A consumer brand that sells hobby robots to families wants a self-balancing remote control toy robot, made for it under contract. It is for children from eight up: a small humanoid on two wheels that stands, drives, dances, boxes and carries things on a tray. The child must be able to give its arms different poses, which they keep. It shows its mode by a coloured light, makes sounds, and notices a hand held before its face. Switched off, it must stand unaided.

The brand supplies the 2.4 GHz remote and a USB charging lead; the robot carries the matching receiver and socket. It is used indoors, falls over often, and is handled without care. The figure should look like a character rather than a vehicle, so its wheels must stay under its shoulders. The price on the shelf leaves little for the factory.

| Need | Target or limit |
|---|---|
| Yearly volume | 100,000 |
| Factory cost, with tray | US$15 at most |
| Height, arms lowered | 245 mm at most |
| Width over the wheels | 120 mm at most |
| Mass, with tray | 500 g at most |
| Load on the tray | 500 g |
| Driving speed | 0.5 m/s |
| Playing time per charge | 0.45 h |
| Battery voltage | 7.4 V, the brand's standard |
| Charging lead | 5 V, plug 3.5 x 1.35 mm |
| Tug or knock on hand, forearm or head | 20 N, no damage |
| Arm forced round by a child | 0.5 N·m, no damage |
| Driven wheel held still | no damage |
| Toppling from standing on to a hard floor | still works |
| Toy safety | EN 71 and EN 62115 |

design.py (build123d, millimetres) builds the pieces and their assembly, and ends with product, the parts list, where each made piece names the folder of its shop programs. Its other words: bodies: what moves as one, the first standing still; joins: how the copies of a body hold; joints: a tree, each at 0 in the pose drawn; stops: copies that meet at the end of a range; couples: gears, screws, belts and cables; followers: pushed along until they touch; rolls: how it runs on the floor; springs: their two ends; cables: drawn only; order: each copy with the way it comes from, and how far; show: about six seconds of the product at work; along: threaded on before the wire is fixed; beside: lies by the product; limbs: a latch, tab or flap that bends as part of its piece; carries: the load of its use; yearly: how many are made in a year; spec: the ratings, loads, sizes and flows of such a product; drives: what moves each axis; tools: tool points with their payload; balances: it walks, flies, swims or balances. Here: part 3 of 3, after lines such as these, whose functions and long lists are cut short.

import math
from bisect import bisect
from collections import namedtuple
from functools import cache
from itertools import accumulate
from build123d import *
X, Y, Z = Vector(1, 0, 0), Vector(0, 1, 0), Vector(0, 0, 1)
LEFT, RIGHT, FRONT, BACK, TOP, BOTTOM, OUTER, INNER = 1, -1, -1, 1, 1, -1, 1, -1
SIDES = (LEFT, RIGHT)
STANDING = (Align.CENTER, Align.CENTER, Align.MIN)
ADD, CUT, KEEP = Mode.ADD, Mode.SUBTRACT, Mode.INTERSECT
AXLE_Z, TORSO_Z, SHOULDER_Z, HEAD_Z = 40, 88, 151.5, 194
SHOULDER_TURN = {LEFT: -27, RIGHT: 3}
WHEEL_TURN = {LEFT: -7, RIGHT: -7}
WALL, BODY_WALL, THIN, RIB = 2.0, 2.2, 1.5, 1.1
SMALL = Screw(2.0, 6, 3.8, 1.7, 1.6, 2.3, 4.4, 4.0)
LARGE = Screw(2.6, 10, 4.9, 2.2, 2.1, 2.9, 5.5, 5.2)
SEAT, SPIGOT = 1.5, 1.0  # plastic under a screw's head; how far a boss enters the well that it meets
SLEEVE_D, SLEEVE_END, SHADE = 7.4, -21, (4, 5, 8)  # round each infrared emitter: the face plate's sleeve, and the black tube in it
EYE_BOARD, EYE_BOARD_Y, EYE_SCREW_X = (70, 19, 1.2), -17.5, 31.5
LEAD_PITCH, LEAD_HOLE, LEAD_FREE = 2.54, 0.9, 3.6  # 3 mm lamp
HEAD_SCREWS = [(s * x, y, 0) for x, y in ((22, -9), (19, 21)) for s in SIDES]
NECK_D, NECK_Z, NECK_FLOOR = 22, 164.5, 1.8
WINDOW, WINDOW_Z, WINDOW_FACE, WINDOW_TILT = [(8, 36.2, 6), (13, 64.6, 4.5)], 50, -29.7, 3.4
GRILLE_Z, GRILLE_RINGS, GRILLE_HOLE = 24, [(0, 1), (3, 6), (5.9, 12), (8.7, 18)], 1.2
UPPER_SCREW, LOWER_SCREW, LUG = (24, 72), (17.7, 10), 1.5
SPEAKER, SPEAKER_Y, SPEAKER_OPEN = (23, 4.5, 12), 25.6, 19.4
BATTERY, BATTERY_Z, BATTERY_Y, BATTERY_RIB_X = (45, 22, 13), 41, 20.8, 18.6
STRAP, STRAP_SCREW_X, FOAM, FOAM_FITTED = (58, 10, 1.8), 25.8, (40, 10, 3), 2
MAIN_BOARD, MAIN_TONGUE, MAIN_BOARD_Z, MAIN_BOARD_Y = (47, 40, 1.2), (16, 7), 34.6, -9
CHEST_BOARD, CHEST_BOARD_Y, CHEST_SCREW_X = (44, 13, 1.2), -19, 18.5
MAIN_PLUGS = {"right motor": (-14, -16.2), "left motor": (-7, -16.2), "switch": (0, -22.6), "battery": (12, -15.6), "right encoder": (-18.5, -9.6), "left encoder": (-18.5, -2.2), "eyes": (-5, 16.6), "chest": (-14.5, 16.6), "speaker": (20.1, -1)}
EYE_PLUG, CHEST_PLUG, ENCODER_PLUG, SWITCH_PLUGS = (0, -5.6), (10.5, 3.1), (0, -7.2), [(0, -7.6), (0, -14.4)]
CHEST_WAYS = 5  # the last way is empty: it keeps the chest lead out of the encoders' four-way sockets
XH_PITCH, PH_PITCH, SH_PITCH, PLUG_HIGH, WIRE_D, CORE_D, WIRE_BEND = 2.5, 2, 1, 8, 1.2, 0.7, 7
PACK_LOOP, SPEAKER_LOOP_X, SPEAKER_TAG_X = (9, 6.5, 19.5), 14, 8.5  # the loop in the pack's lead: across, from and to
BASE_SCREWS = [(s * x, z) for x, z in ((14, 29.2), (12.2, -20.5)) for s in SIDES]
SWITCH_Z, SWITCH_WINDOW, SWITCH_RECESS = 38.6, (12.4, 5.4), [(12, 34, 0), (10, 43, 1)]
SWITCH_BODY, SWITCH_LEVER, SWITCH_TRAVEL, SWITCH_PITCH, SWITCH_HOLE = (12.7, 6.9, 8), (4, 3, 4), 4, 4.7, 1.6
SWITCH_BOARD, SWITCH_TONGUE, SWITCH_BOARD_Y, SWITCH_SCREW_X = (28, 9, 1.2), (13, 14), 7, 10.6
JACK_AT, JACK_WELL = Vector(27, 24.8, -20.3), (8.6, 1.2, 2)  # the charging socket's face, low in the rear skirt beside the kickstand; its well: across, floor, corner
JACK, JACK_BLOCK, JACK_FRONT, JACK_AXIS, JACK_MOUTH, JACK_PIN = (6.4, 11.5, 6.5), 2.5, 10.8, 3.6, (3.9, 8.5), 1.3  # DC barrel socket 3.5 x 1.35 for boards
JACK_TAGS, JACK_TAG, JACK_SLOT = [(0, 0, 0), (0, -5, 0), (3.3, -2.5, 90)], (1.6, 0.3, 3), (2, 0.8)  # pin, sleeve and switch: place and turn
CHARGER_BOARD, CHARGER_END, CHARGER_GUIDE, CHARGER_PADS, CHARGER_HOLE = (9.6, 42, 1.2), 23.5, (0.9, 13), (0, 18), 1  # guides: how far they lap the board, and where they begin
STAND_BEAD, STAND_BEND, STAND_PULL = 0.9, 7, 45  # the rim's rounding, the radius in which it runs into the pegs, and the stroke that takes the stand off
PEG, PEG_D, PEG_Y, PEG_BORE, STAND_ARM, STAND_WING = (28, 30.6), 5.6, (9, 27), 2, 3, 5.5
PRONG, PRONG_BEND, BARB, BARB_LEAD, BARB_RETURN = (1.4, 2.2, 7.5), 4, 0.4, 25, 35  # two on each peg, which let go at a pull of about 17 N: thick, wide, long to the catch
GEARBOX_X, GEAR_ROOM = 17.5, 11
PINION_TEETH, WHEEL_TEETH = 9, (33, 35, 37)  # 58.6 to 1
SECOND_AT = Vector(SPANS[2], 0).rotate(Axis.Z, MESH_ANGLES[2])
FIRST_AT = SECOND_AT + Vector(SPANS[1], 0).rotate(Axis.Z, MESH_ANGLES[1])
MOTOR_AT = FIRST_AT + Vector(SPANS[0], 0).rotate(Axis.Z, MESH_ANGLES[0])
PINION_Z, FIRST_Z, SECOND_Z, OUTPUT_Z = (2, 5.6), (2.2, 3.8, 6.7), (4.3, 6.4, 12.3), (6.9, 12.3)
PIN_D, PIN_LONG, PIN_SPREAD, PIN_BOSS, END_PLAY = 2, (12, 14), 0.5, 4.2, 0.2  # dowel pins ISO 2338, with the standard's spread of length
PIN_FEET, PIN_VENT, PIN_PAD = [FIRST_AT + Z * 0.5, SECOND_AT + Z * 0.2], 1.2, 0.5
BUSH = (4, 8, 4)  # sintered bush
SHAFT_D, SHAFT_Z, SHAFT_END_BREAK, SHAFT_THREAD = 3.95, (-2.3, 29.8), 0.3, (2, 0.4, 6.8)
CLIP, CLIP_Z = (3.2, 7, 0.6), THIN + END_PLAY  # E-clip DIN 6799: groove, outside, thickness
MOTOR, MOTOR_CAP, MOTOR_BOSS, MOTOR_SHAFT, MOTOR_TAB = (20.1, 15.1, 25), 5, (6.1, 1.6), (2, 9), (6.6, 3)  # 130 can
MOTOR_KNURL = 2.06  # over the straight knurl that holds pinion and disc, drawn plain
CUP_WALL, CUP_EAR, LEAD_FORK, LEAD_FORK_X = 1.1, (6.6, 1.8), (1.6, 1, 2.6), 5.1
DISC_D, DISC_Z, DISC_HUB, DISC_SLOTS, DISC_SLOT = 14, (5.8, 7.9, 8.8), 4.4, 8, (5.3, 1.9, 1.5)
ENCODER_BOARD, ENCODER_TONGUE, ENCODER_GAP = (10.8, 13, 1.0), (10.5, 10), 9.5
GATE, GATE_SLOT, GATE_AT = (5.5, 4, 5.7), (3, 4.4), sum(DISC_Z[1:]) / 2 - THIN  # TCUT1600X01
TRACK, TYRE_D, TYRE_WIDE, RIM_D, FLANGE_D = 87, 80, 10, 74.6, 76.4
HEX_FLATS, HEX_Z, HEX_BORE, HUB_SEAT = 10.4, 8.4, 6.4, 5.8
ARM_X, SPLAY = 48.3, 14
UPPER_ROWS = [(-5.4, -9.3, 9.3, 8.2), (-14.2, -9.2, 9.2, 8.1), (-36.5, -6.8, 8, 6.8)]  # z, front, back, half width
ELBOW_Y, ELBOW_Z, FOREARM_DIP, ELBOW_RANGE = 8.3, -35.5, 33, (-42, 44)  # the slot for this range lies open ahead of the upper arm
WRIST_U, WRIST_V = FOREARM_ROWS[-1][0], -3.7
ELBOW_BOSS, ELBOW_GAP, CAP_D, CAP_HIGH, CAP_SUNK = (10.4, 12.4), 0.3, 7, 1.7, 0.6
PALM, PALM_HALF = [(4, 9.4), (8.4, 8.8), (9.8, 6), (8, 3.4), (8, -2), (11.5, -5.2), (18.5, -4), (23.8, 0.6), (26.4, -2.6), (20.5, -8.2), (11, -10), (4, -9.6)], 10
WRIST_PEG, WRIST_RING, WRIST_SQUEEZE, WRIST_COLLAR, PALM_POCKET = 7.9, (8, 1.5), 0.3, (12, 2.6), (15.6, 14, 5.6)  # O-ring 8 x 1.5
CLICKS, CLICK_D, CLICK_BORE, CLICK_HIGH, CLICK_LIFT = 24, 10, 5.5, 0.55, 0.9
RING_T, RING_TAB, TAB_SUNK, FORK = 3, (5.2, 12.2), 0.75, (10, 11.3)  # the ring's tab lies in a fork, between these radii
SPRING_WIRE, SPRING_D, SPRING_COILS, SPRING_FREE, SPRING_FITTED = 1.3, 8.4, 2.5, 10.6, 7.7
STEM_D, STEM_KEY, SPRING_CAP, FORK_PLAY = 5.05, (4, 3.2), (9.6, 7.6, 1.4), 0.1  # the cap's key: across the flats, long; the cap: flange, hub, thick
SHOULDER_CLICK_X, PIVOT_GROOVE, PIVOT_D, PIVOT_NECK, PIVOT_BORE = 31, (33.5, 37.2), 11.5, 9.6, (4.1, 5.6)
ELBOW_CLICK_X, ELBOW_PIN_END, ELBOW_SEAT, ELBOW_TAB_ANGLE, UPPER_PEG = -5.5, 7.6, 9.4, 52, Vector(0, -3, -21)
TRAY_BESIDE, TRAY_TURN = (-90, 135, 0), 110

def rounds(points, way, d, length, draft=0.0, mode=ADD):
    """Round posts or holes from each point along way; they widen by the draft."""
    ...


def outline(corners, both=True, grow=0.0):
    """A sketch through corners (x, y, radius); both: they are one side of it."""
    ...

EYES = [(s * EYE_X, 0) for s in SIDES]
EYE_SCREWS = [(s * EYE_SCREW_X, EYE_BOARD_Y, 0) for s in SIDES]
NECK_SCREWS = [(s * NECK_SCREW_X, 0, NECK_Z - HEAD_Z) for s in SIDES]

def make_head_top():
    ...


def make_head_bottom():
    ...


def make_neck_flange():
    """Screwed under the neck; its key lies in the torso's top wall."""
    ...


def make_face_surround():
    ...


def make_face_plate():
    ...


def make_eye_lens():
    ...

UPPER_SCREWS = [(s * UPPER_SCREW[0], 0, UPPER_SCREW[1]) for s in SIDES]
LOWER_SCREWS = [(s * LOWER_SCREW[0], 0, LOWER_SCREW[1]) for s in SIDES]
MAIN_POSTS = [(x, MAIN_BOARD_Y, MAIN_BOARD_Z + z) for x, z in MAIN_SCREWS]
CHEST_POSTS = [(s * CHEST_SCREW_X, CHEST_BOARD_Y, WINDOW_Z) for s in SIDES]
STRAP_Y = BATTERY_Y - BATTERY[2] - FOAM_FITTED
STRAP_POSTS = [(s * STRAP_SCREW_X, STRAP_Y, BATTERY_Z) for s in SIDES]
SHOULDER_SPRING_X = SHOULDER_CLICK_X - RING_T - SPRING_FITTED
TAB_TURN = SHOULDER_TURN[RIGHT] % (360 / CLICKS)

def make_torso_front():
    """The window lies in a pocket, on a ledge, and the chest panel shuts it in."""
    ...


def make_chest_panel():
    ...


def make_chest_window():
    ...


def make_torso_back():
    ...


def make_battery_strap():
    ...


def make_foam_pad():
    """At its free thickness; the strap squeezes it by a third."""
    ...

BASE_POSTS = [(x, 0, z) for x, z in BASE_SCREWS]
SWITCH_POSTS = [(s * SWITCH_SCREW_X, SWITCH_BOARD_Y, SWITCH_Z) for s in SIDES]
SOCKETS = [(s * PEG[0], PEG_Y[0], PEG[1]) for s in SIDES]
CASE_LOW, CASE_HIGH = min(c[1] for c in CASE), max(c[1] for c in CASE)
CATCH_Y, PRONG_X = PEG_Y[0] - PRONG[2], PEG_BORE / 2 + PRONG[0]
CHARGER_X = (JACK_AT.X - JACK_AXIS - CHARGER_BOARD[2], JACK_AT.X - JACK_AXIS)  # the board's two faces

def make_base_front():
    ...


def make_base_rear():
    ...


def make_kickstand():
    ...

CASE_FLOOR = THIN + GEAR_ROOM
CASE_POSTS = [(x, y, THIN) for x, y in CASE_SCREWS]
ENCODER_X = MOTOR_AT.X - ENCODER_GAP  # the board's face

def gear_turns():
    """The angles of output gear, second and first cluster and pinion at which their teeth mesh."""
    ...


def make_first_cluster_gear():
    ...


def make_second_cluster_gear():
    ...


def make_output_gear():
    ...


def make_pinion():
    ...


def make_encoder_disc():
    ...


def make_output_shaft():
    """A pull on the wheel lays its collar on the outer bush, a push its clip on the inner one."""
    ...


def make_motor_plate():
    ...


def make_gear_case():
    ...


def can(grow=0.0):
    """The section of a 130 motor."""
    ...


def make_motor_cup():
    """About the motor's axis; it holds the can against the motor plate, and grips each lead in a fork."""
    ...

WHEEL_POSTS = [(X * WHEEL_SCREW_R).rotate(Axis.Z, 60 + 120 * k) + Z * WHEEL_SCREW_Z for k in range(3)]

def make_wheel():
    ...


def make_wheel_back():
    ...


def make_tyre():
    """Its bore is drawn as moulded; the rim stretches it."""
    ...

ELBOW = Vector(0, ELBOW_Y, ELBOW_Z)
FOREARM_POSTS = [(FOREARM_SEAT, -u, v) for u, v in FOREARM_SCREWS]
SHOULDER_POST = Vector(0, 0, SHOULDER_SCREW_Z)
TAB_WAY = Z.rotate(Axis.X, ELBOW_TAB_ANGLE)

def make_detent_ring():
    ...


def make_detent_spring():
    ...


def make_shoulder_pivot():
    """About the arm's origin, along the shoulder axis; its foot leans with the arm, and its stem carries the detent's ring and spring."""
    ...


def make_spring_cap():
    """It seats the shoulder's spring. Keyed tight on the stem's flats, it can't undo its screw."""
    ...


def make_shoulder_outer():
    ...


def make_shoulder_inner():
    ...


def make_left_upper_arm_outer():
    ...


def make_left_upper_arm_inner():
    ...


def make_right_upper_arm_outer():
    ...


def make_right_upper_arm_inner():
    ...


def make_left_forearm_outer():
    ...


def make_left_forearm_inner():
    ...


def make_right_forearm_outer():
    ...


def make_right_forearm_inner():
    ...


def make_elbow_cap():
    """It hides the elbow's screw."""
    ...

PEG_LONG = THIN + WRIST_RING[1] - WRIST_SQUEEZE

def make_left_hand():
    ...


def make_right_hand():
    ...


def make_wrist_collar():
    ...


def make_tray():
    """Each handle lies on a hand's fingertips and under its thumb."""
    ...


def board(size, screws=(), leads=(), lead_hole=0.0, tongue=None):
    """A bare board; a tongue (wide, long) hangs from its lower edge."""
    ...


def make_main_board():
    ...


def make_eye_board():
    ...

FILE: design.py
def make_chest_board():
    return board(CHEST_BOARD, [(x, 0) for x, _, _ in CHEST_POSTS])


def make_switch_board():
    return board(SWITCH_BOARD, [(x, 0) for x, _, _ in SWITCH_POSTS], [(k * SWITCH_PITCH, 0) for k in (-1, 0, 1)], SWITCH_HOLE, SWITCH_TONGUE)


JACK_SEAT = Pos(0, JACK_FRONT - CHARGER_BOARD[1] / 2 + CHARGER_END - JACK_AT.Y)  # on the charger board
CHARGER_LEADS = [(CHARGER_PADS[0] + k * PH_PITCH, CHARGER_PADS[1]) for k in (-1, 0, 1)]


def make_charger_board():
    with BuildPart() as bare:
        add(board(CHARGER_BOARD, leads=CHARGER_LEADS, lead_hole=CHARGER_HOLE))
        with BuildSketch():
            with Locations(*[JACK_SEAT * Location((x, y), turn) for x, y, turn in JACK_TAGS]):
                SlotOverall(*JACK_SLOT)
        extrude(amount=CHARGER_BOARD[2], mode=CUT)
    return bare.part


ENCODER_OUTLINE = [(ENCODER_TONGUE[1] / 2, -ENCODER_TONGUE[0], 0), (ENCODER_TONGUE[1] / 2, 0, 0), (ENCODER_BOARD[1] / 2, 0, 0), (ENCODER_BOARD[1] / 2, ENCODER_BOARD[0], 0)]

def make_encoder_board():
    """Its shoulders rest on the motor plate; its tongue carries the plug."""
    with BuildPart() as bare:
        extrude(outline(ENCODER_OUTLINE), ENCODER_BOARD[2], dir=Z)
    return bare.part


# ---------------------------------------------------------------- bought parts


def pan_screw(d, long, head, high, point):
    with BuildPart() as screw:
        with BuildSketch(Plane.XZ):
            Polygon((0, -long), (d * 0.1 if point > d / 2 else d / 2 - point, -long), (d / 2, point - long), (d / 2, 0), (head / 2, 0), (head / 2, high * 0.58), (head / 3, high), (0, high), align=None)
        revolve(axis=Axis.Z)
        with BuildSketch(Plane.XY.offset(high)):
            Rectangle(head * 0.55, d * 0.25)
            Rectangle(d * 0.25, head * 0.55)
        extrude(amount=-high / 2, mode=CUT)
    return screw.part


def make_small_screw():
    return pan_screw(*SMALL[:4], 0.8 * SMALL.d)


def make_large_screw():
    return pan_screw(*LARGE[:4], 0.8 * LARGE.d)


def make_wheel_screw():  # ISO 7045 M2 x 8
    return pan_screw(SHAFT_THREAD[0], 8, 4, 1.6, 0.25)


def dowel(long):
    with BuildPart() as pin:
        Cylinder(PIN_D / 2, long, align=STANDING)
        chamfer(pin.edges().filter_by(GeomType.CIRCLE), 0.2)
    return pin.part


def make_gear_pin():
    return dowel(PIN_LONG[0])


def make_long_gear_pin():
    return dowel(PIN_LONG[1])


def make_bush():
    with BuildPart() as bush:
        Cylinder(BUSH[1] / 2, BUSH[2], align=STANDING)
        Hole(BUSH[0] / 2)
        chamfer(bush.edges().filter_by(GeomType.CIRCLE), 0.2)
    return bush.part


def make_motor():
    with BuildPart() as motor:
        extrude(can(), MOTOR_CAP - MOTOR[2])
        fillet(motor.faces().sort_by(Axis.Z)[-1].edges(), 0.9)
        extrude(Plane.XY.offset(MOTOR_CAP - MOTOR[2]) * can(-0.5), -MOTOR_CAP)
        Cylinder(MOTOR_BOSS[0] / 2, MOTOR_BOSS[1], align=STANDING)
        Cylinder(MOTOR_SHAFT[0] / 2 + 0.02, 2 * MOTOR_BOSS[1] + 2, mode=CUT)
        rounds([(0, 0, -MOTOR[2])], -Z, MOTOR_BOSS[0], MOTOR_TAB[1] / 2)
        with Locations(*[(0, s * MOTOR_TAB[0], -MOTOR[2] - MOTOR_TAB[1] / 2) for s in (1, -1)]):
            Box(2, 0.4, MOTOR_TAB[1])
    return motor.part


def make_motor_shaft():
    with BuildPart() as shaft:
        rounds([(0, 0, -MOTOR_BOSS[1] - 0.9)], Z, MOTOR_SHAFT[0], MOTOR_SHAFT[1] + MOTOR_BOSS[1] + 0.9)
        chamfer(shaft.edges().group_by(Axis.Z)[-1], 0.2)
        rounds([Z * PINION_Z[0]], Z, MOTOR_KNURL, DISC_Z[2] - 0.4 - PINION_Z[0])
    return shaft.part


def make_light_gate():
    with BuildPart() as gate:
        Box(GATE[1], GATE[0], GATE[2], align=STANDING)
        with Locations((0, 0, GATE[2] - GATE_SLOT[1])):
            Box(GATE[1], *GATE_SLOT, align=STANDING, mode=CUT)
    return gate.part


def make_infrared_emitter():
    with BuildPart() as lamp:
        Cylinder(1.5, 5.2, align=STANDING)
        fillet(lamp.edges().sort_by(Axis.Z)[-1], 1.4)
        Cylinder(1.9, 1, align=STANDING)
        rounds([(s * LEAD_PITCH / 2, 0, 0) for s in (1, -1)], -Z, 0.6, LEAD_FREE + 2.4)
    return lamp.part


def make_switch_body():
    with BuildPart() as body:
        Box(*SWITCH_BODY, align=STANDING)
        with Locations((0, 0, SWITCH_BODY[2])):
            Box(SWITCH_LEVER[0] + SWITCH_TRAVEL + 0.2, SWITCH_LEVER[1] + 0.2, 2, mode=CUT)
        with Locations(*[(k * SWITCH_PITCH, 0, -1.2) for k in (-1, 0, 1)]):
            Box(1.2, 0.4, 4)
    return body.part


def make_switch_lever():
    with BuildPart() as lever:
        with Locations((-SWITCH_TRAVEL / 2, 0, SWITCH_BODY[2] - 0.95)):
            Box(*SWITCH_LEVER[:2], SWITCH_LEVER[2] + 0.95, align=STANDING)
    return lever.part


def make_emitter_shade():
    """Black tube from the board to the pupil: it keeps the emitter's light from the receiver."""
    with BuildPart() as shade:
        Cylinder(SHADE[1] / 2, SHADE[2], align=STANDING)
        Hole(SHADE[0] / 2)
    return shade.part


def make_charging_socket():
    wide, long, high = JACK
    with BuildPart() as socket:
        with Locations((0, JACK_BLOCK / 2 - JACK_FRONT)):
            Box(wide, JACK_BLOCK, high, align=STANDING)
        with Locations((0, long / 2 - JACK_FRONT)):
            Box(wide, long, JACK_AXIS, align=STANDING)
        rounds([(0, -JACK_FRONT, JACK_AXIS)], Y, 1.8 * (high - JACK_AXIS), long)
        rounds([(0, -JACK_FRONT, JACK_AXIS)], Y, *JACK_MOUTH, mode=CUT)
        with Locations(JACK_TAGS[-1][:2]):
            Box(2 * JACK_TAG[1], JACK_TAG[0], 2 * JACK_TAG[2], mode=CUT)
    return socket.part


def make_socket_contacts():
    with BuildPart() as contacts:
        rounds([(0, JACK_MOUTH[1] - JACK_FRONT, JACK_AXIS)], -Y, JACK_PIN, JACK_MOUTH[1] - 1)
        fillet(contacts.edges().group_by(Axis.Y)[0], 0.3 * JACK_PIN)
        for x, y, turn in JACK_TAGS:
            with Locations(Location((x, y, -JACK_TAG[2]), turn)):
                Box(*JACK_TAG[:2], JACK_TAG[2] * (2 if turn else 1), align=STANDING)
    return contacts.part


def make_shaft_clip():
    with BuildPart() as clip:
        with BuildSketch():
            Circle(CLIP[1] / 2)
            Circle(CLIP[0] / 2, mode=CUT)
            Rectangle(CLIP[1], CLIP[0] * 0.85, align=(Align.MIN, Align.CENTER), mode=CUT)
        extrude(amount=CLIP[2])
    return clip.part


def make_battery():
    with BuildPart() as pack:
        Box(*BATTERY, align=STANDING)
        fillet(pack.edges().filter_by(Axis.X), 1.5)
    return pack.part


def make_speaker():
    with BuildPart() as speaker:
        rounds([(0, 0, 0)], -Z, SPEAKER[0], 2.2)
        rounds([(0, 0, 0)], -Z, SPEAKER[2], SPEAKER[1])
        rounds([(0, 0, 0)], -Z, SPEAKER_OPEN, 1, -75, CUT)
    return speaker.part


def make_wrist_ring():
    with BuildPart() as ring:
        Torus(sum(WRIST_RING) / 2, WRIST_RING[1] / 2)
    return ring.part


# ---------------------------------------------------------------- places


def facing(point, way, x_dir=None):
    return Plane(Vector(point), x_dir=x_dir, z_dir=way).location


HEAD, TORSO, BASE = (Pos(0, 0, z) for z in (HEAD_Z, TORSO_Z, AXLE_Z))
FLIP = {LEFT: Rot(0, 0, 0), RIGHT: Rot(0, 0, 180)}  # a left part, turned round for the right side
GEARBOX = {s: BASE * FLIP[s] * facing(X * GEARBOX_X, X, Y) for s in SIDES}
WHEEL = {s: BASE * FLIP[s] * facing(X * TRACK / 2, X, Y) * Rot(0, 0, WHEEL_TURN[s]) for s in SIDES}
PIVOT = {s: Pos(s * ARM_X, 0, SHOULDER_Z) * Rot(SHOULDER_TURN[s], 0, 0) for s in SIDES}
ARM = {s: PIVOT[s] * Rot(0, -s * SPLAY, 0) for s in SIDES}
FOREARM = {s: ARM[s] * Pos(ELBOW) * Rot(FOREARM_DIP, 0, 0) for s in SIDES}
HAND = {s: FOREARM[s] * Pos(0, -WRIST_U, WRIST_V) for s in SIDES}
SHOULDER_RING = {s: Pos(s * SHOULDER_CLICK_X, 0, SHOULDER_Z) * Rot(TAB_TURN, 0, 0) * facing((0, 0, 0), s * X, -Z) for s in SIDES}
ELBOW_RING = {s: ARM[s] * facing(ELBOW + s * X * ELBOW_CLICK_X, -s * X, TAB_WAY) for s in SIDES}
SPRING_SEAT = {s: PIVOT[s] * facing(s * X * (SHOULDER_SPRING_X - ARM_X), -s * X, Y) for s in SIDES}
RINGS = [*SHOULDER_RING.values(), *ELBOW_RING.values()]
MAIN = TORSO * facing((0, MAIN_BOARD_Y, MAIN_BOARD_Z), Y, -X)
CHEST_LIGHT = TORSO * facing((0, CHEST_BOARD_Y + CHEST_BOARD[2], WINDOW_Z), -Y, X)
EYE = HEAD * facing((0, EYE_BOARD_Y + EYE_BOARD[2], 0), -Y, X)
SWITCH = BASE * facing((0, SWITCH_BOARD_Y - SWITCH_BOARD[2], SWITCH_Z), Y, -X)
CHARGER = BASE * facing((CHARGER_X[0], CHARGER_END - CHARGER_BOARD[1] / 2, JACK_AT.Z), X, Z)
INLET = CHARGER * JACK_SEAT * Pos(0, 0, CHARGER_BOARD[2])
SLIDER = SWITCH * Pos(0, 0, SWITCH_BOARD[2])
ENCODER = {s: GEARBOX[s] * facing((ENCODER_X - ENCODER_BOARD[2], MOTOR_AT.Y, THIN), X, Y) for s in SIDES}
OUTPUT_TURN, SECOND_TURN, FIRST_TURN, PINION_TURN = gear_turns()


def screws(frame, points, way, seat=SEAT):
    """Places of screws that go in along way, their heads so far before these points."""
    return [frame * facing(Vector(p) - way * seat, -way) for p in points]


def mirrored(points, side):
    return [(side * x, y, z) for x, y, z in points]


if __name__ == "__main__":
    small, large = make_small_screw(), make_large_screw()
    motor_plate, gear_case, motor_cup, motor, motor_shaft = make_motor_plate(), make_gear_case(), make_motor_cup(), make_motor(), make_motor_shaft()
    pinion, first_cluster, second_cluster, output_gear = make_pinion(), make_first_cluster_gear(), make_second_cluster_gear(), make_output_gear()
    output_shaft, shaft_clip, gear_pin, long_gear_pin, bush = make_output_shaft(), make_shaft_clip(), make_gear_pin(), make_long_gear_pin(), make_bush()
    encoder_disc, encoder_board, light_gate, emitter, shade = make_encoder_disc(), make_encoder_board(), make_light_gate(), make_infrared_emitter(), make_emitter_shade()
    wheel, wheel_back, tyre, wheel_screw = make_wheel(), make_wheel_back(), make_tyre(), make_wheel_screw()
    pivot, shoulder_outer, shoulder_inner, spring_cap = make_shoulder_pivot(), make_shoulder_outer(), make_shoulder_inner(), make_spring_cap()
    detent_ring, detent_spring, elbow_cap, wrist_ring, wrist_collar = make_detent_ring(), make_detent_spring(), make_elbow_cap(), make_wrist_ring(), make_wrist_collar()

    assembly = Compound(children=[
        BASE * make_base_front(),  # Base front-1
        BASE * make_base_rear(),  # Base rear-1
        BASE * make_kickstand(),  # Kickstand-1
        CHARGER * make_charger_board(),  # Charger board-1
        INLET * make_charging_socket(),  # Charging socket-1
        INLET * make_socket_contacts(),  # Socket contacts-1
        SWITCH * make_switch_board(),  # Switch board-1
        SLIDER * make_switch_body(),  # Power switch-1
        SLIDER * make_switch_lever(),  # Switch lever-1
        *[place * small for place in screws(BASE, SWITCH_POSTS, Y, SWITCH_BOARD[2])],  # Switch board screw
        *[place * large for place in screws(BASE, BASE_POSTS, -Y)],  # Base screw

        *[GEARBOX[s] * motor_plate for s in SIDES],  # Motor plate
        *[GEARBOX[s] * gear_case for s in SIDES],  # Gear case
        *[GEARBOX[s] * Pos(MOTOR_AT) * motor_cup for s in SIDES],  # Motor cup
        *[GEARBOX[s] * Pos(MOTOR_AT) * motor for s in SIDES],  # Motor
        *[GEARBOX[s] * Pos(MOTOR_AT) * motor_shaft for s in SIDES],  # Motor shaft
        *[GEARBOX[s] * Location(MOTOR_AT + Z * PINION_Z[0], PINION_TURN) * pinion for s in SIDES],  # Pinion
        *[GEARBOX[s] * Location(FIRST_AT + Z * FIRST_Z[0], FIRST_TURN) * first_cluster for s in SIDES],  # First cluster gear
        *[GEARBOX[s] * Location(SECOND_AT + Z * SECOND_Z[0], SECOND_TURN) * second_cluster for s in SIDES],  # Second cluster gear
        *[GEARBOX[s] * Location(Z * OUTPUT_Z[0], OUTPUT_TURN) * output_gear for s in SIDES],  # Output gear
        *[GEARBOX[s] * Location(Z * SHAFT_Z[0], WHEEL_TURN[s]) * output_shaft for s in SIDES],  # Output shaft
        *[GEARBOX[s] * Location(Z * CLIP_Z, 90) * shaft_clip for s in SIDES],  # Shaft clip
        *[GEARBOX[s] * Pos(PIN_FEET[0]) * gear_pin for s in SIDES],  # Gear pin
        *[GEARBOX[s] * Pos(PIN_FEET[1]) * long_gear_pin for s in SIDES],  # Long gear pin
        *[GEARBOX[s] * Pos(0, 0, z) * bush for s in SIDES for z in (THIN - BUSH[2], CASE_FLOOR)],  # Bush
        *[GEARBOX[s] * Pos(MOTOR_AT + Z * DISC_Z[0]) * encoder_disc for s in SIDES],  # Encoder disc
        *[ENCODER[s] * encoder_board for s in SIDES],  # Encoder board
        *[ENCODER[s] * Pos(0, GATE_AT, ENCODER_BOARD[2]) * light_gate for s in SIDES],  # Light gate
        *[place * large for s in SIDES for place in screws(GEARBOX[s], CASE_POSTS[:2], Z, THIN + CUP_EAR[1]) + screws(GEARBOX[s], CASE_POSTS[2:], Z, THIN)],  # Gearbox screw

        *[WHEEL[s] * wheel for s in SIDES],  # Wheel
        *[WHEEL[s] * wheel_back for s in SIDES],  # Wheel back
        *[WHEEL[s] * tyre for s in SIDES],  # Tyre
        *[place * small for s in SIDES for place in screws(WHEEL[s], WHEEL_POSTS, Z)],  # Wheel back screw
        *[WHEEL[s] * Pos(0, 0, HUB_SEAT) * wheel_screw for s in SIDES],  # Hub screw

        TORSO * make_torso_front(),  # Torso front-1
        TORSO * make_torso_back(),  # Torso back-1
        TORSO * make_chest_panel(),  # Chest panel-1
        TORSO * make_chest_window(),  # Chest window-1
        MAIN * make_main_board(),  # Main board-1
        CHEST_LIGHT * make_chest_board(),  # Chest board-1
        TORSO * facing((0, BATTERY_Y, BATTERY_Z), -Y, X) * make_battery(),  # Battery-1
        TORSO * facing((0, STRAP_Y, BATTERY_Z), Y, X) * make_foam_pad(),  # Foam pad-1
        TORSO * facing((0, STRAP_Y, BATTERY_Z), -Y, X) * make_battery_strap(),  # Battery strap-1
        TORSO * facing((0, SPEAKER_Y, GRILLE_Z), Y) * make_speaker(),  # Speaker-1
        *[place * small for place in screws(TORSO, MAIN_POSTS, -Y, MAIN_BOARD[2])],  # Main board screw
        *[place * small for place in screws(TORSO, CHEST_POSTS, -Y, CHEST_BOARD[2])],  # Chest board screw
        *[place * small for place in screws(TORSO, STRAP_POSTS, Y, STRAP[2])],  # Strap screw
        *[place * large for place in screws(TORSO, UPPER_SCREWS, -Y) + screws(TORSO, LOWER_SCREWS, -Y, SEAT + LUG)],  # Torso screw

        HEAD * make_head_top(),  # Head top-1
        HEAD * make_head_bottom(),  # Head bottom-1
        HEAD * make_face_surround(),  # Face surround-1
        HEAD * make_face_plate(),  # Face plate-1
        HEAD * make_eye_lens(),  # Eye lens-1
        Pos(0, 0, NECK_Z) * make_neck_flange(),  # Neck flange-1
        EYE * make_eye_board(),  # Eye board-1
        *[EYE * Pos(x, 0, EYE_BOARD[2] + LEAD_FREE) * emitter for x, _ in EYES],  # Infrared emitter
        *[EYE * Pos(x, 0, EYE_BOARD[2]) * shade for x, _ in EYES],  # Emitter shade
        *[place * small for place in screws(HEAD, EYE_SCREWS, -Y, EYE_BOARD[2])],  # Eye board screw
        *[place * small for place in screws(HEAD, HEAD_SCREWS, Z)],  # Head screw
        *[place * small for place in screws(HEAD, NECK_SCREWS, Z)],  # Neck screw

        *[PIVOT[s] * FLIP[s] * pivot for s in SIDES],  # Shoulder pivot
        *[ARM[s] * FLIP[s] * shoulder_outer for s in SIDES],  # Shoulder outer
        *[ARM[s] * FLIP[s] * shoulder_inner for s in SIDES],  # Shoulder inner
        *[place * large for s in SIDES for place in screws(ARM[s], [SHOULDER_POST], s * X, UPPER_ROWS[0][3] + RIB)],  # Shoulder screw
        *[place * detent_ring for place in RINGS],  # Detent ring
        *[place * Pos(0, 0, -RING_T - SPRING_FITTED) * detent_spring for place in RINGS],  # Detent spring
        *[SPRING_SEAT[s] * spring_cap for s in SIDES],  # Spring cap
        *[SPRING_SEAT[s] * Pos(0, 0, STEM_KEY[1] + SPRING_CAP[2]) * large for s in SIDES],  # Detent screw
        ARM[LEFT] * make_left_upper_arm_outer(),  # Left upper arm outer-1
        ARM[LEFT] * make_left_upper_arm_inner(),  # Left upper arm inner-1
        ARM[RIGHT] * make_right_upper_arm_outer(),  # Right upper arm outer-1
        ARM[RIGHT] * make_right_upper_arm_inner(),  # Right upper arm inner-1
        FOREARM[LEFT] * make_left_forearm_outer(),  # Left forearm outer-1
        FOREARM[LEFT] * make_left_forearm_inner(),  # Left forearm inner-1
        FOREARM[RIGHT] * make_right_forearm_outer(),  # Right forearm outer-1
        FOREARM[RIGHT] * make_right_forearm_inner(),  # Right forearm inner-1
        *[place * small for s in SIDES for place in screws(FOREARM[s], mirrored(FOREARM_POSTS, s), s * X)],  # Forearm screw
        *[FOREARM[s] * facing(s * X * ELBOW_SEAT, s * X) * large for s in SIDES],  # Elbow screw
        *[FOREARM[s] * facing(s * X * (ELBOW_BOSS[1] - CAP_SUNK), s * X) * elbow_cap for s in SIDES],  # Elbow cap
        HAND[LEFT] * make_left_hand(),  # Left hand-1
        HAND[RIGHT] * make_right_hand(),  # Right hand-1
        *[HAND[s] * facing(Y * (THIN + PEG_LONG) / 2, Y) * wrist_ring for s in SIDES],  # Wrist ring
        *[HAND[s] * facing(Y * PEG_LONG, Y, X) * wrist_collar for s in SIDES],  # Wrist collar
        *[HAND[s] * facing(Y * (PEG_LONG + WRIST_COLLAR[1]), Y) * small for s in SIDES],  # Wrist screw

        Location(TRAY_BESIDE, TRAY_TURN) * make_tray(),  # Tray-1
    ])


# ---------------------------------------------------------------- product

NAME = {LEFT: "left", RIGHT: "right"}
WHITE, BLUE, LILAC, SMOKED, DARK, NATURAL = "#ece8f0 plastic", "#2b8fe6 paint", "#e2dcf4 plastic", "#1c1a1e plastic", "#2c2a30 plastic", "white plastic"
POM = "acetal (POM)"
MOTOR_NAME = "small brushed DC motor 130, 6 V, 12500 rpm, knurled shaft, with 100 nF suppression capacitor"
JACK_NAME = "DC barrel socket 3.5 x 1.35, for boards, 12 V 1 A"


def at(frame, *point):
    return [round(v, 3) for v in (frame * Pos(*point)).position]


def way(frame, *direction):
    return [round(v, 5) for v in (frame * Pos(*direction)).position - frame.position]


def of(side, *names, each=1):
    """The copies of these pieces on one side."""
    return [f"{name}-{k + 1 + each * (side == RIGHT)}" for name in names for k in range(each)]


def own(side, *names):
    """The pieces that only this side has."""
    return [f"{NAME[side].title()} {name}-1" for name in names]


def copies(name, count):
    return [f"{name}-{k + 1}" for k in range(count)]


def made(material, finish, *names):
    return {name: {"folder": name.lower().replace(" ", "_"), "material": material, "finish": finish} for name in names}


def thread(male, d, pitch, start, end):
    return [{"male": male, "d": d, "pitch": pitch, "from": [0, 0, start], "to": [0, 0, end]}]


def put(names, source=None, travel=30):
    step = {"put": [names] if isinstance(names, str) else names}
    return {**step, "from": list(source), "travel": travel} if source else step


def unit(name, steps, source, travel):
    """Builds a group aside, then puts it in."""
    return [{"group": name, "steps": steps}, put("@" + name, source, travel)]


def hinge(name, on, frame, point, axis, **more):
    return {"name": name, "type": "hinge", "on": on, "moves": name, "at": at(frame, *point), "axis": way(frame, *axis), **more}


PIECES = {
    **made("ABS", WHITE, "Base front", "Base rear", "Kickstand", "Torso front", "Torso back", "Head top", "Head bottom", "Face surround", "Neck flange", "Battery strap", "Wheel", "Wheel back", "Shoulder outer", "Shoulder inner", "Wrist collar", "Tray"),
    **made("ABS", WHITE, *(f"{side} forearm {half}" for side in ("Left", "Right") for half in ("outer", "inner"))),
    **made("ABS", BLUE, "Chest panel", "Face plate", "Elbow cap"),
    **made("ABS", BLUE, *(f"{side} upper arm {half}" for side in ("Left", "Right") for half in ("outer", "inner"))),
    **made("ABS", DARK, "Motor plate", "Gear case", "Motor cup"),
    **made("PC", SMOKED, "Chest window", "Eye lens"),
    **made("PP", LILAC, "Left hand", "Right hand"),
    **made(POM, NATURAL, "Pinion", "First cluster gear", "Second cluster gear", "Output gear"),
    **made("PA6", NATURAL, "Detent ring"),
    **made(POM, DARK, "Shoulder pivot", "Spring cap", "Encoder disc"),
    **made("TPE", "black rubber", "Tyre"),
    **made("foam", "black foam", "Foam pad"),
    **made("cold-heading steel C10C", "steel", "Output shaft"),
    **made("spring steel", "steel", "Detent spring"),
    **made("FR4", "green plastic", "Main board", "Eye board", "Chest board", "Switch board", "Charger board", "Encoder board"),
    **{name + " screw": {"bought": "TAPPING 2x6"} for name in ("Switch board", "Wheel back", "Main board", "Chest board", "Strap", "Eye board", "Head", "Neck", "Forearm", "Wrist")},
    **{name + " screw": {"bought": "TAPPING 2.6x10"} for name in ("Base", "Gearbox", "Torso", "Shoulder", "Detent", "Elbow")},
    "Hub screw": {"bought": "ISO7045 M2x8"},  # bought with a nylon locking patch
    "Shaft clip": {"bought": "DIN6799 3.2"},
    "Gear pin": {"bought": "ISO2338 2x12"},
    "Long gear pin": {"bought": "ISO2338 2x14"},
    "Emitter shade": {"bought": "black PVC sleeving 4 x 0.5, cut to 8", "material": "PVC", "finish": "black plastic", "grams": 0.08},
    "Wrist ring": {"bought": "ORING 8x1.5"},
    "Bush": {"bought": "sintered bronze bush 4 x 8 x 4", "material": "sintered bronze", "finish": "bronze", "grams": 1},
    "Motor": {"bought": MOTOR_NAME, "material": "steel", "finish": "zinc steel", "grams": 16.6},
    "Motor shaft": {"bought": MOTOR_NAME, "material": "steel", "finish": "steel", "grams": 0.27},
    "Light gate": {"bought": "two-channel optical encoder gate TCUT1600X01, 3 mm slot", "material": "PC", "finish": "black plastic", "grams": 0.15},
    "Infrared emitter": {"bought": "infrared LED 3 mm, 940 nm, 1.3 V 20 mA", "material": "acrylic", "finish": "#14141e plastic", "grams": 0.1},
    "Power switch": {"bought": "slide switch SPDT, 12.7 x 6.9, 4 mm travel, lever 4", "material": "steel", "finish": "zinc steel", "grams": 1.54},
    "Switch lever": {"bought": "slide switch SPDT, 12.7 x 6.9, 4 mm travel, lever 4", "material": POM, "finish": "black plastic", "grams": 0.3},
    "Charging socket": {"bought": JACK_NAME, "material": "pbt", "finish": "black plastic", "grams": 0.41},
    "Socket contacts": {"bought": JACK_NAME, "material": "brass, nickel-plated", "finish": "nickel", "grams": 0.16},
    "Battery": {"bought": "lithium-ion pack 7.4 V 0.4 Ah, 45 x 22 x 13, with protection board and thermistor", "material": "aluminium", "finish": "#3050a0 plastic", "grams": 26},
    "Speaker": {"bought": "speaker 23 mm, 8 ohm 0.5 W", "material": "steel", "finish": "black plastic", "grams": 3.5},
}
PIECES["Output shaft"]["threads"] = thread(False, *SHAFT_THREAD[:2], SHAFT_Z[1] - SHAFT_Z[0], SHAFT_Z[1] - SHAFT_Z[0] - SHAFT_THREAD[2])

BODIES = {"frame": ["Base front-1"], "switch": ["Switch lever-1"], "kickstand": ["Kickstand-1"]}
JOINS = [[a + "-1", b + "-1", "glue"] for a, b in (("Chest panel", "Torso front"), ("Chest window", "Torso front"), ("Speaker", "Torso back"), ("Eye lens", "Face plate"), ("Foam pad", "Battery strap"))]
JOINS += [["Socket contacts-1", "Charger board-1", "solder"], ["Power switch-1", "Switch board-1", "solder"], *([name, "Eye board-1", "solder"] for name in copies("Infrared emitter", 2))]
JOINTS = [{"name": "switch", "type": "slide", "on": "frame", "moves": "switch", "at": at(SLIDER, 0, 0, SWITCH_BODY[2]), "axis": way(SLIDER, 1, 0, 0), "range": [0, SWITCH_TRAVEL]}]
# The kickstand is for parking and charging. It is pulled off before the tray is loaded, so that the robot can lean back
JOINTS.append({"name": "kickstand", "type": "slide", "on": "frame", "moves": "kickstand", "at": at(BASE, *SOCKETS[0]), "axis": [0, 1, 0], "range": [0, STAND_PULL], "comes_out": True, "holds_by": ["left peg's left prong", "Base rear-1"]})
STOPS, COUPLES, FOLLOWERS, SPRINGS, DRIVES, LIMBS, GEARBOX_STEPS, WHEEL_STEPS, ARM_STEPS = [], [], [], [], [], [], [], [], []

for peg, (x, y, z) in zip(SIDES, SOCKETS):
    for s in SIDES:
        name, span = f"{NAME[peg]} peg's {NAME[s]} prong", sorted((x + s * PEG_BORE / 4, x + s * PEG_D / 2))
        LIMBS.append({"name": name, "of": "Kickstand-1", "box": [[span[0], CATCH_Y - 3, z - PRONG[1]], [span[1], y - 0.1, z + PRONG[1]]], "at": [x + s * (PEG_BORE + PRONG[0]) / 2, y, z], "axis": [0, 0, -s], "range": [0, PRONG_BEND]})
        FOLLOWERS.append({"joint": name, "between": [name, "Base rear-1"], "toward": -1})

for s in SIDES:
    side, out, inward = NAME[s], (s, 0, 0), (-s, 0, 0)
    wheel_body, second, first, rotor, shoulder, elbow, wrist = (f"{side} {name}" for name in ("wheel", "second gear", "first gear", "rotor", "shoulder", "elbow", "wrist"))
    (shoulder_ring, shoulder_spring), (elbow_ring, elbow_spring) = ([f"Detent {name}-{k + (s == RIGHT)}" for name in ("ring", "spring")] for k in (1, 3))
    upper_outer, upper_inner, fore_outer, fore_inner, palm = own(s, "upper arm outer", "upper arm inner", "forearm outer", "forearm inner", "hand")
    bushes = of(s, "Bush", each=2)
    BODIES |= {
        wheel_body: of(s, "Output shaft", "Shaft clip", "Output gear", "Wheel", "Wheel back", "Tyre", "Hub screw") + of(s, "Wheel back screw", each=3),
        second: of(s, "Second cluster gear"), first: of(s, "First cluster gear"), rotor: of(s, "Motor shaft", "Pinion", "Encoder disc"),
        shoulder: [*of(s, "Shoulder pivot", "Shoulder outer", "Shoulder inner", "Shoulder screw", "Spring cap", "Detent screw"), upper_outer, upper_inner, shoulder_spring, elbow_spring],
        elbow: [fore_outer, fore_inner, *of(s, "Elbow cap", "Elbow screw"), *of(s, "Forearm screw", each=2)],
        wrist: [palm, *of(s, "Wrist ring", "Wrist collar", "Wrist screw")],
        shoulder + " detent": [shoulder_ring], elbow + " detent": [elbow_ring],
    }
    JOINS += [[*of(s, a, b), how] for a, b, how in (("Pinion", "Motor shaft", "press"), ("Encoder disc", "Motor shaft", "press"), ("Output gear", "Output shaft", "press"), ("Wheel", "Output shaft", "press"), ("Light gate", "Encoder board", "solder"))]
    # Bushes and pins are only lightly pressed; plate, case, clip and the shaft's collar shut them in
    JOINS += [[name, *of(s, "Motor plate"), "press"] for name in (bushes[0], *of(s, "Gear pin", "Long gear pin"))]
    JOINS += [[name, *of(s, "Gear case"), "press"] for name in (bushes[1], *of(s, "Gear pin", "Long gear pin"))]
    JOINS.append([*of(s, "Elbow cap"), fore_outer, "glue"])
    JOINTS += [hinge(name, "frame", GEARBOX[s], point + Z * z, Z * s) for name, point, z in ((wheel_body, Vector(), CASE_FLOOR), (second, SECOND_AT, SECOND_Z[0]), (first, FIRST_AT, FIRST_Z[0]), (rotor, MOTOR_AT, 0))]
    JOINTS += [
        hinge(shoulder, "frame", SHOULDER_RING[s], Z * 4, Z * s, holds_by=[shoulder_ring, *of(s, "Shoulder pivot")]),
        hinge(elbow, shoulder, FOREARM[s], Vector(), X, range=list(ELBOW_RANGE), holds_by=[elbow_ring, fore_inner]),
        hinge(wrist, elbow, HAND[s], Vector(), Y, holds_by=[*of(s, "Wrist ring"), fore_outer]),
    ]
    STOPS += [{"joint": elbow, "at": end, "between": [fore_outer, upper_outer]} for end in ELBOW_RANGE]
    for joint, on, frame, ring, spring, teeth_of in ((shoulder, "frame", SHOULDER_RING[s], shoulder_ring, shoulder_spring, *of(s, "Shoulder pivot")), (elbow, shoulder, ELBOW_RING[s], elbow_ring, elbow_spring, fore_inner)):
        name = joint + " detent"
        JOINTS.append({"name": name, "type": "slide", "on": on, "moves": name, "at": at(frame, 0, 0, 0), "axis": way(frame, 0, 0, 1), "range": [-CLICK_LIFT, 0]})
        FOLLOWERS.append({"joint": name, "between": [ring, teeth_of], "toward": 1})
        SPRINGS.append({"copy": spring, "from": [shoulder, at(frame, 0, 0, -RING_T - SPRING_FITTED)], "to": [name, at(frame, 0, 0, -RING_T)]})
    # Gears and detent teeth run in grease, which isn't drawn
    train = [(wheel_body, "Output gear"), (second, "Second cluster gear"), (first, "First cluster gear"), (rotor, "Pinion")]
    COUPLES += [{"follows": b, "drive": a, "ratio": -count / PINION_TEETH, "between": of(s, pinion_of, wheel_of)} for (a, wheel_of), (b, pinion_of), count in zip(train, train[1:], WHEEL_TEETH[::-1])]
    DRIVES.append({"joint": wheel_body, "by": of(s, "Motor", "Motor shaft"), "rated": 0.03, "peak": 0.15, "speed": 720})

    GEARBOX_STEPS += unit(side + " gearbox", [
        put(of(s, "Motor plate")), put(bushes[0], out, 8), put(of(s, "Gear pin", "Long gear pin"), out, 8),
        put(of(s, "Motor", "Motor shaft"), inward, 14), put(of(s, "Motor cup"), inward, 32),
        put(of(s, "Pinion"), out, 12), put(of(s, "First cluster gear"), out, 16), put(of(s, "Encoder disc"), out, 12), put(of(s, "Second cluster gear"), out, 14),
        *unit(side + " output", [put(of(s, "Output shaft")), put(of(s, "Output gear"), inward, 20)], out, 20), put(of(s, "Shaft clip"), (0, 0, -1), 16),
        *unit(side + " encoder", [put(of(s, "Encoder board")), put(of(s, "Light gate"), way(GEARBOX[s], 1, 0, 0), 10)], way(GEARBOX[s], -1, 0, 0), 16),
        *unit(side + " case", [put(of(s, "Gear case")), put(bushes[1], inward, 20)], out, 34),
        put(of(s, "Gearbox screw", each=3), inward, 34),
    ], (0, 1, 0), 70)
    WHEEL_STEPS += unit(side + " road wheel", [
        put(of(s, "Wheel")), put(of(s, "Tyre"), inward, 16), put(of(s, "Wheel back"), inward, 12), put(of(s, "Wheel back screw", each=3), inward, 14),
    ], out, 24) + [put(of(s, "Hub screw"), out, 14)]
    outer, inner, up_wrist = way(ARM[s], s, 0, 0), way(ARM[s], -s, 0, 0), way(HAND[s], 0, 1, 0)
    # Ring and spring are threaded on the forearm's stem; the elbow screw bites while the spring is still free, and draws the stack shut
    ARM_STEPS += unit(side + " arm", [
        put(fore_inner), put(upper_inner, outer, 30), put(elbow_ring, outer, 20), put(elbow_spring, outer, 20), put(of(s, "Shoulder pivot"), outer, 20), put(upper_outer, outer, 24),
        *unit(side + " hand", [put(palm), put(of(s, "Wrist ring"), up_wrist, 8), put(of(s, "Wrist collar"), up_wrist, 8), put(of(s, "Wrist screw"), up_wrist, 12)], outer, 30),
        put(fore_outer, outer, 30), put(of(s, "Elbow screw"), outer, 14), put(of(s, "Forearm screw", each=2), inner, 16), put(of(s, "Elbow cap"), outer, 8),
        put(of(s, "Shoulder outer"), outer, 24), {"put": of(s, "Shoulder inner"), "path": [way(ARM[s], -s * 2.5, 0, 0), [-s * 34, 0, 0]]}, put(of(s, "Shoulder screw"), inner, 20),
        put(shoulder_ring, inward, 16), put(shoulder_spring, inward, 14), put(of(s, "Spring cap"), inward, 8), put(of(s, "Detent screw"), inward, 14),
    ], (0, 1, 0), 60)

AHEAD, BEHIND, ABOVE, BELOW = (0, -1, 0), (0, 1, 0), (0, 0, 1), (0, 0, -1)
ORDER = [
    put("Base front-1"), *GEARBOX_STEPS,
    *unit("rear of base", [
        put("Base rear-1"), *unit("charger", [put("Charger board-1"), put(["Charging socket-1", "Socket contacts-1"], (1, 0, 0), 8)], AHEAD, 30),
        *unit("switch unit", [put("Switch board-1"), put(["Power switch-1", "Switch lever-1"], BEHIND, 10)], AHEAD, 30), put(copies("Switch board screw", 2), AHEAD, 20),
    ], BEHIND, 50),
    put(copies("Base screw", 4), BEHIND, 45),
    *unit("chest", [
        put("Torso front-1"), put("Chest window-1", AHEAD, 12), put("Chest panel-1", AHEAD, 24),
        put("Chest board-1", BEHIND, 30), put(copies("Chest board screw", 2), BEHIND, 30), put("Main board-1", BEHIND, 20), put(copies("Main board screw", 4), BEHIND, 20),
    ], AHEAD, 40),
    *unit("head", [
        put("Head bottom-1"), put("Neck flange-1", BELOW, 10), put(copies("Neck screw", 2), BELOW, 14),
        *unit("face", [
            put("Face surround-1"), put("Eye lens-1", AHEAD, 12), put("Face plate-1", AHEAD, 16),
            *unit("eyes", [put("Eye board-1"), put(copies("Infrared emitter", 2), AHEAD, 8), put(copies("Emitter shade", 2), AHEAD, 12)], BEHIND, 16), put(copies("Eye board screw", 2), BEHIND, 12),
        ], ABOVE, 40),
        put("Head top-1", ABOVE, 30), put(copies("Head screw", 4), BELOW, 36),
    ], BEHIND, 50),
    *ARM_STEPS,
    *unit("back", [
        put("Torso back-1"), put("Speaker-1", AHEAD, 34), put("Battery-1", AHEAD, 30),
        *unit("strap", [put("Battery strap-1"), put("Foam pad-1", BEHIND, 6)], AHEAD, 16), put(copies("Strap screw", 2), AHEAD, 18),
    ], BEHIND, 40),
    put(copies("Torso screw", 4), BEHIND, 40),
    *WHEEL_STEPS, put("Kickstand-1", BEHIND, 30), put("Tray-1", ABOVE, 30),
]


def wire(d, colour, *stops):
    return {"d": d, "finish": colour + " plastic", "through": [["frame", [round(v, 2) for v in point], [round(v, 3) for v in Vector(direction).normalized()]] for point, direction in stops]}


def ribbon(*colours, pitch=SH_PITCH, ways=None):
    """The cores of a harness, each with its place beside the middle; ways, if the plug has more than the cores fill."""
    return [((k - ((ways or len(colours)) - 1) / 2) * pitch, colour) for k, colour in enumerate(colours)]


def main_pin(plug, offset=0.0):
    """A pin's place across the robot and above the floor."""
    x, _, z = at(MAIN, MAIN_PLUGS[plug][0] + offset, MAIN_PLUGS[plug][1], 0)
    return x, z


def into(x, z):
    """The last stops of a lead: into its plug on the main board."""
    face = MAIN_BOARD_Y + MAIN_BOARD[2]
    return [((x, face + PLUG_HIGH, z), AHEAD), ((x, face, z), AHEAD)]


def from_below(x, z, lane):
    """A thick lead rises in its lane and bends into its plug."""
    return [((lane, MAIN_BOARD_Y + MAIN_BOARD[2] + PLUG_HIGH + WIRE_BEND, z - WIRE_BEND), ABOVE), *into(x, z)]


# Rails: the 7.4 V pack (2 A with both motors stalled; it has its own protection board) feeds the switch through the main board's 2 A fuse, and comes back as +7V4 to the
# TB6612 (two bridges of 1.2 A, 3.2 A peak) and to the 3.3 V regulator (0.25 A). Switched off, the pack lies on the charger board, which takes 5 V 0.6 A from a USB lead
# and charges to 8.4 V at 0.3 A; it reads the pack's thermistor, and shuts off above 6.2 V at its inlet.
# Each motor: one bridge, pulsed to 6 V at most (0.86 A stalled), a fuse that holds 0.35 A and trips at 0.75 A, two wires. Each encoder: 3.3 V and two inputs of the controller, four ways.
# Eye lamps and infrared sensing: 3.3 V, three transistors and one input, six ways through the neck. Chest lamps: three outputs, four cores in five-way plugs. Speaker: the voice chip, two wires.
# There is no brake or stop button: the switch breaks the pack's lead, and the controller stops the bridges when the robot falls or a driven wheel gives no count for a second.
# At the boards the leads end in plugs, whose housings aren't drawn
CABLES = []
for s in SIDES:
    for k, colour in ((TOP, "red"), (BOTTOM, "black")):
        x, z = main_pin(NAME[s] + " motor", k * PH_PITCH / 2)
        tab = Vector(at(GEARBOX[s], *(MOTOR_AT + Vector(0.8, k * MOTOR_TAB[0], -MOTOR[2] - MOTOR_TAB[1] + 0.6))))
        CABLES.append(wire(WIRE_D, colour, (tab, (0, s, 0)), (tab + s * Y * LEAD_FORK_X, (0, s, 0)), ((tab.X, -s * (3 + k * 1.5), tab.Z + 10), ABOVE), ((x / 2 + 1, -2, TORSO_Z - 10), ABOVE), *from_below(x, z, 0.6 * x + 2)))
    for k, colour in ribbon("red", "yellow", "green", "black"):
        (x, z), plug = main_pin(NAME[s] + " encoder", k), Vector(at(ENCODER[s], ENCODER_PLUG[0] - k, ENCODER_PLUG[1], -1.4))
        lane = -s * 2 + k * CORE_D
        CABLES.append(wire(CORE_D, colour, (plug, (-s, 0, 0)), ((lane, plug.Y, AXLE_Z + 12), (0, s * 0.4, 1)), ((lane, -s * 12, AXLE_Z + 17), (0, s, 0)), ((8 - k, -4 - s, AXLE_Z + 23), ABOVE), ((8 - k, -4 - s, TORSO_Z - 10), ABOVE), ((x - 7, 5 + s, z - 9), (0.4, 0, 1)), *into(x, z)))
for k, colour in ribbon("black", "orange", "red", "white", pitch=XH_PITCH):
    (x, z), pad = main_pin("switch", k), Vector(at(SWITCH, SWITCH_PLUGS[0][0] + k, SWITCH_PLUGS[0][1], 0))
    CABLES.append(wire(WIRE_D, colour, (pad, AHEAD), (pad - Y * PLUG_HIGH, AHEAD), ((x, pad.Y - PLUG_HIGH - WIRE_BEND, pad.Z + WIRE_BEND), ABOVE), *from_below(x, z, x)))
for k, colour in ribbon("white", "black", "red", pitch=PH_PITCH):
    start, pad = Vector(at(CHARGER, CHARGER_PADS[0] + k, CHARGER_PADS[1], 0)), Vector(at(SWITCH, SWITCH_PLUGS[1][0] - k, SWITCH_PLUGS[1][1], 0))
    CABLES.append(wire(WIRE_D, colour, (start, (-1, 0, 0)), ((BASE_SCREWS[2][0], start.Y + k, AXLE_Z + CASE_LOW - 1.5), (-1, 0, 0)), ((pad.X, -2, AXLE_Z - 8), ABOVE), ((pad.X, -2, AXLE_Z + 6), ABOVE),
                       (pad - Y * (PLUG_HIGH + WIRE_BEND) - Z * WIRE_BEND, ABOVE), (pad - Y * PLUG_HIGH, BEHIND), (pad, BEHIND)))
# The leads of pack and speaker lie in loops, long enough to be plugged in while the torso's shells are 45 mm apart
for k, colour in ribbon("red", "white", "black", pitch=XH_PITCH):
    (x, z), y, (far, low, high) = main_pin("battery", k), BATTERY_Y - BATTERY[2] / 2 + k * 0.7, PACK_LOOP
    loop = [((0, y, TORSO_Z + high), (1, 0, 0)), ((far, y, TORSO_Z + (low + high) / 2), BELOW), ((0, y, TORSO_Z + low), (-1, 0, 0)), ((x + 2.5, y, z - WIRE_BEND), ABOVE)]
    CABLES.append(wire(WIRE_D, colour, ((-far, y, TORSO_Z + BATTERY_Z - BATTERY[1] / 2), BELOW), *loop, *into(x, z)))
for k, colour in ribbon("red", "black"):
    (x, z), start = main_pin("speaker", k), Vector(-SPEAKER_TAG_X, SPEAKER_Y - 2.2, TORSO_Z + GRILLE_Z + k * 4)
    level = TORSO_Z + GRILLE_Z + k
    CABLES.append(wire(CORE_D, colour, (start, AHEAD), ((0, 18, level), (1, 0, 0)), ((SPEAKER_LOOP_X, 18, level), (1, 0, 0)), ((SPEAKER_LOOP_X, 9, level + 1), (-1, 0, 0)), ((x + 6, 9, level + 1), (-1, 0, 0)), ((x, 4.5, z - 4), ABOVE), *into(x, z)))
for k, colour in ribbon("red", "blue", "yellow", "green", "white", "black"):
    (x, z), lane, pin = main_pin("eyes", k), -k * CORE_D, (EYE_PLUG[0] - k, EYE_PLUG[1])
    CABLES.append(wire(CORE_D, colour, (at(EYE, *pin, 0), BEHIND), (at(EYE, *pin, -PLUG_HIGH), BEHIND), ((lane, 0, NECK_Z + 10), BELOW), ((lane, 0, NECK_Z - 4), BELOW), ((x, 5.5, z + 6), BELOW), *into(x, z)))
for k, colour in ribbon("red", "green", "blue", "black", ways=CHEST_WAYS):
    x, z = main_pin("chest", k)
    CABLES.append(wire(CORE_D, colour, (at(CHEST_LIGHT, CHEST_PLUG[0] - k, CHEST_PLUG[1], CHEST_BOARD[2] + 1.4), ABOVE), ((x - 4, CHEST_BOARD_Y - 1.4, z + 5.5), ABOVE), ((x - 5, -12, z + 8), BEHIND), ((x - 5, 1, z + 8), BEHIND), ((x - 2, 5.5, z + 4), BELOW), *into(x, z)))

LOADS = [
    *({"joint": "left " + joint, "newton_metres": torque} for joint, torque in (("wheel", 0.15), ("shoulder", 0.5), ("elbow", 0.5))),
    {"on": "Left forearm inner-1", "newtons": 20, "way": [1, 0, 0], "at": at(FOREARM[LEFT], 1 - ELBOW_BOSS[1], 0, 0)},
    {"on": "Left hand-1", "newtons": 20, "way": [1, 0, 0], "at": at(HAND[LEFT], -PALM_HALF, -PALM[0][0], 0)},
    {"on": "Head top-1", "newtons": 20, "way": [0, 1, 0]},
]

product = {
    "name": "Self-balancing remote control toy robot",
    "yearly": 100000,
    "pieces": PIECES,
    "bodies": BODIES,
    "joins": JOINS,
    "joints": JOINTS,
    "stops": STOPS,
    "couples": COUPLES,
    "followers": FOLLOWERS,
    "limbs": LIMBS,
    "springs": SPRINGS,
    "drives": DRIVES,
    "tools": [{"on": own(s, "hand")[0], "at": at(HAND[s], 0, -14, -4), "payload_kg": 0.25} for s in SIDES],
    "carries": [{"on": [own(s, "hand")[0] for s in SIDES], "newtons": 4.9}],  # on the tray in its hands; with the kickstand off it balances this by leaning back 30 degrees
    "beside": ["Tray-1"],
    "balances": True,  # switched off, it leans back on its kickstand
    "rolls": {"along": [0, -1, 0], "wheels": [[NAME[s] + " wheel", *of(s, "Tyre")] for s in SIDES]},
    "cables": CABLES,
    "order": ORDER,
    "show": [
        {"move": {"switch": SWITCH_TRAVEL}, "seconds": 0.4},
        {"light": True, "seconds": 0.3},
        {"move": {"right shoulder": -30, "left elbow": -15, "right elbow": -15}, "seconds": 1},
        {"move": {"roll": 250}, "seconds": 1.6},
        {"move": {"left shoulder": -90, "left elbow": 44, "right elbow": -30, "left wrist": 90, "right wrist": -90}, "seconds": 0.9},
        {"move": {"left shoulder": -15, "right shoulder": -120, "left elbow": -30, "right elbow": 44}, "seconds": 0.9},
        {"move": {"roll": 0, "left shoulder": 0, "right shoulder": 0, "left elbow": 0, "right elbow": 0, "left wrist": 0, "right wrist": 0}, "seconds": 1.6},
        {"move": {"left shoulder": 15, "right shoulder": -15, "kickstand": STAND_PULL}, "seconds": 0.6},
    ],
    "spec": {"grams": 392, "size": [None, None, 220], "volts": 7.4, "run_hours": 0.45, "loads": LOADS},
}
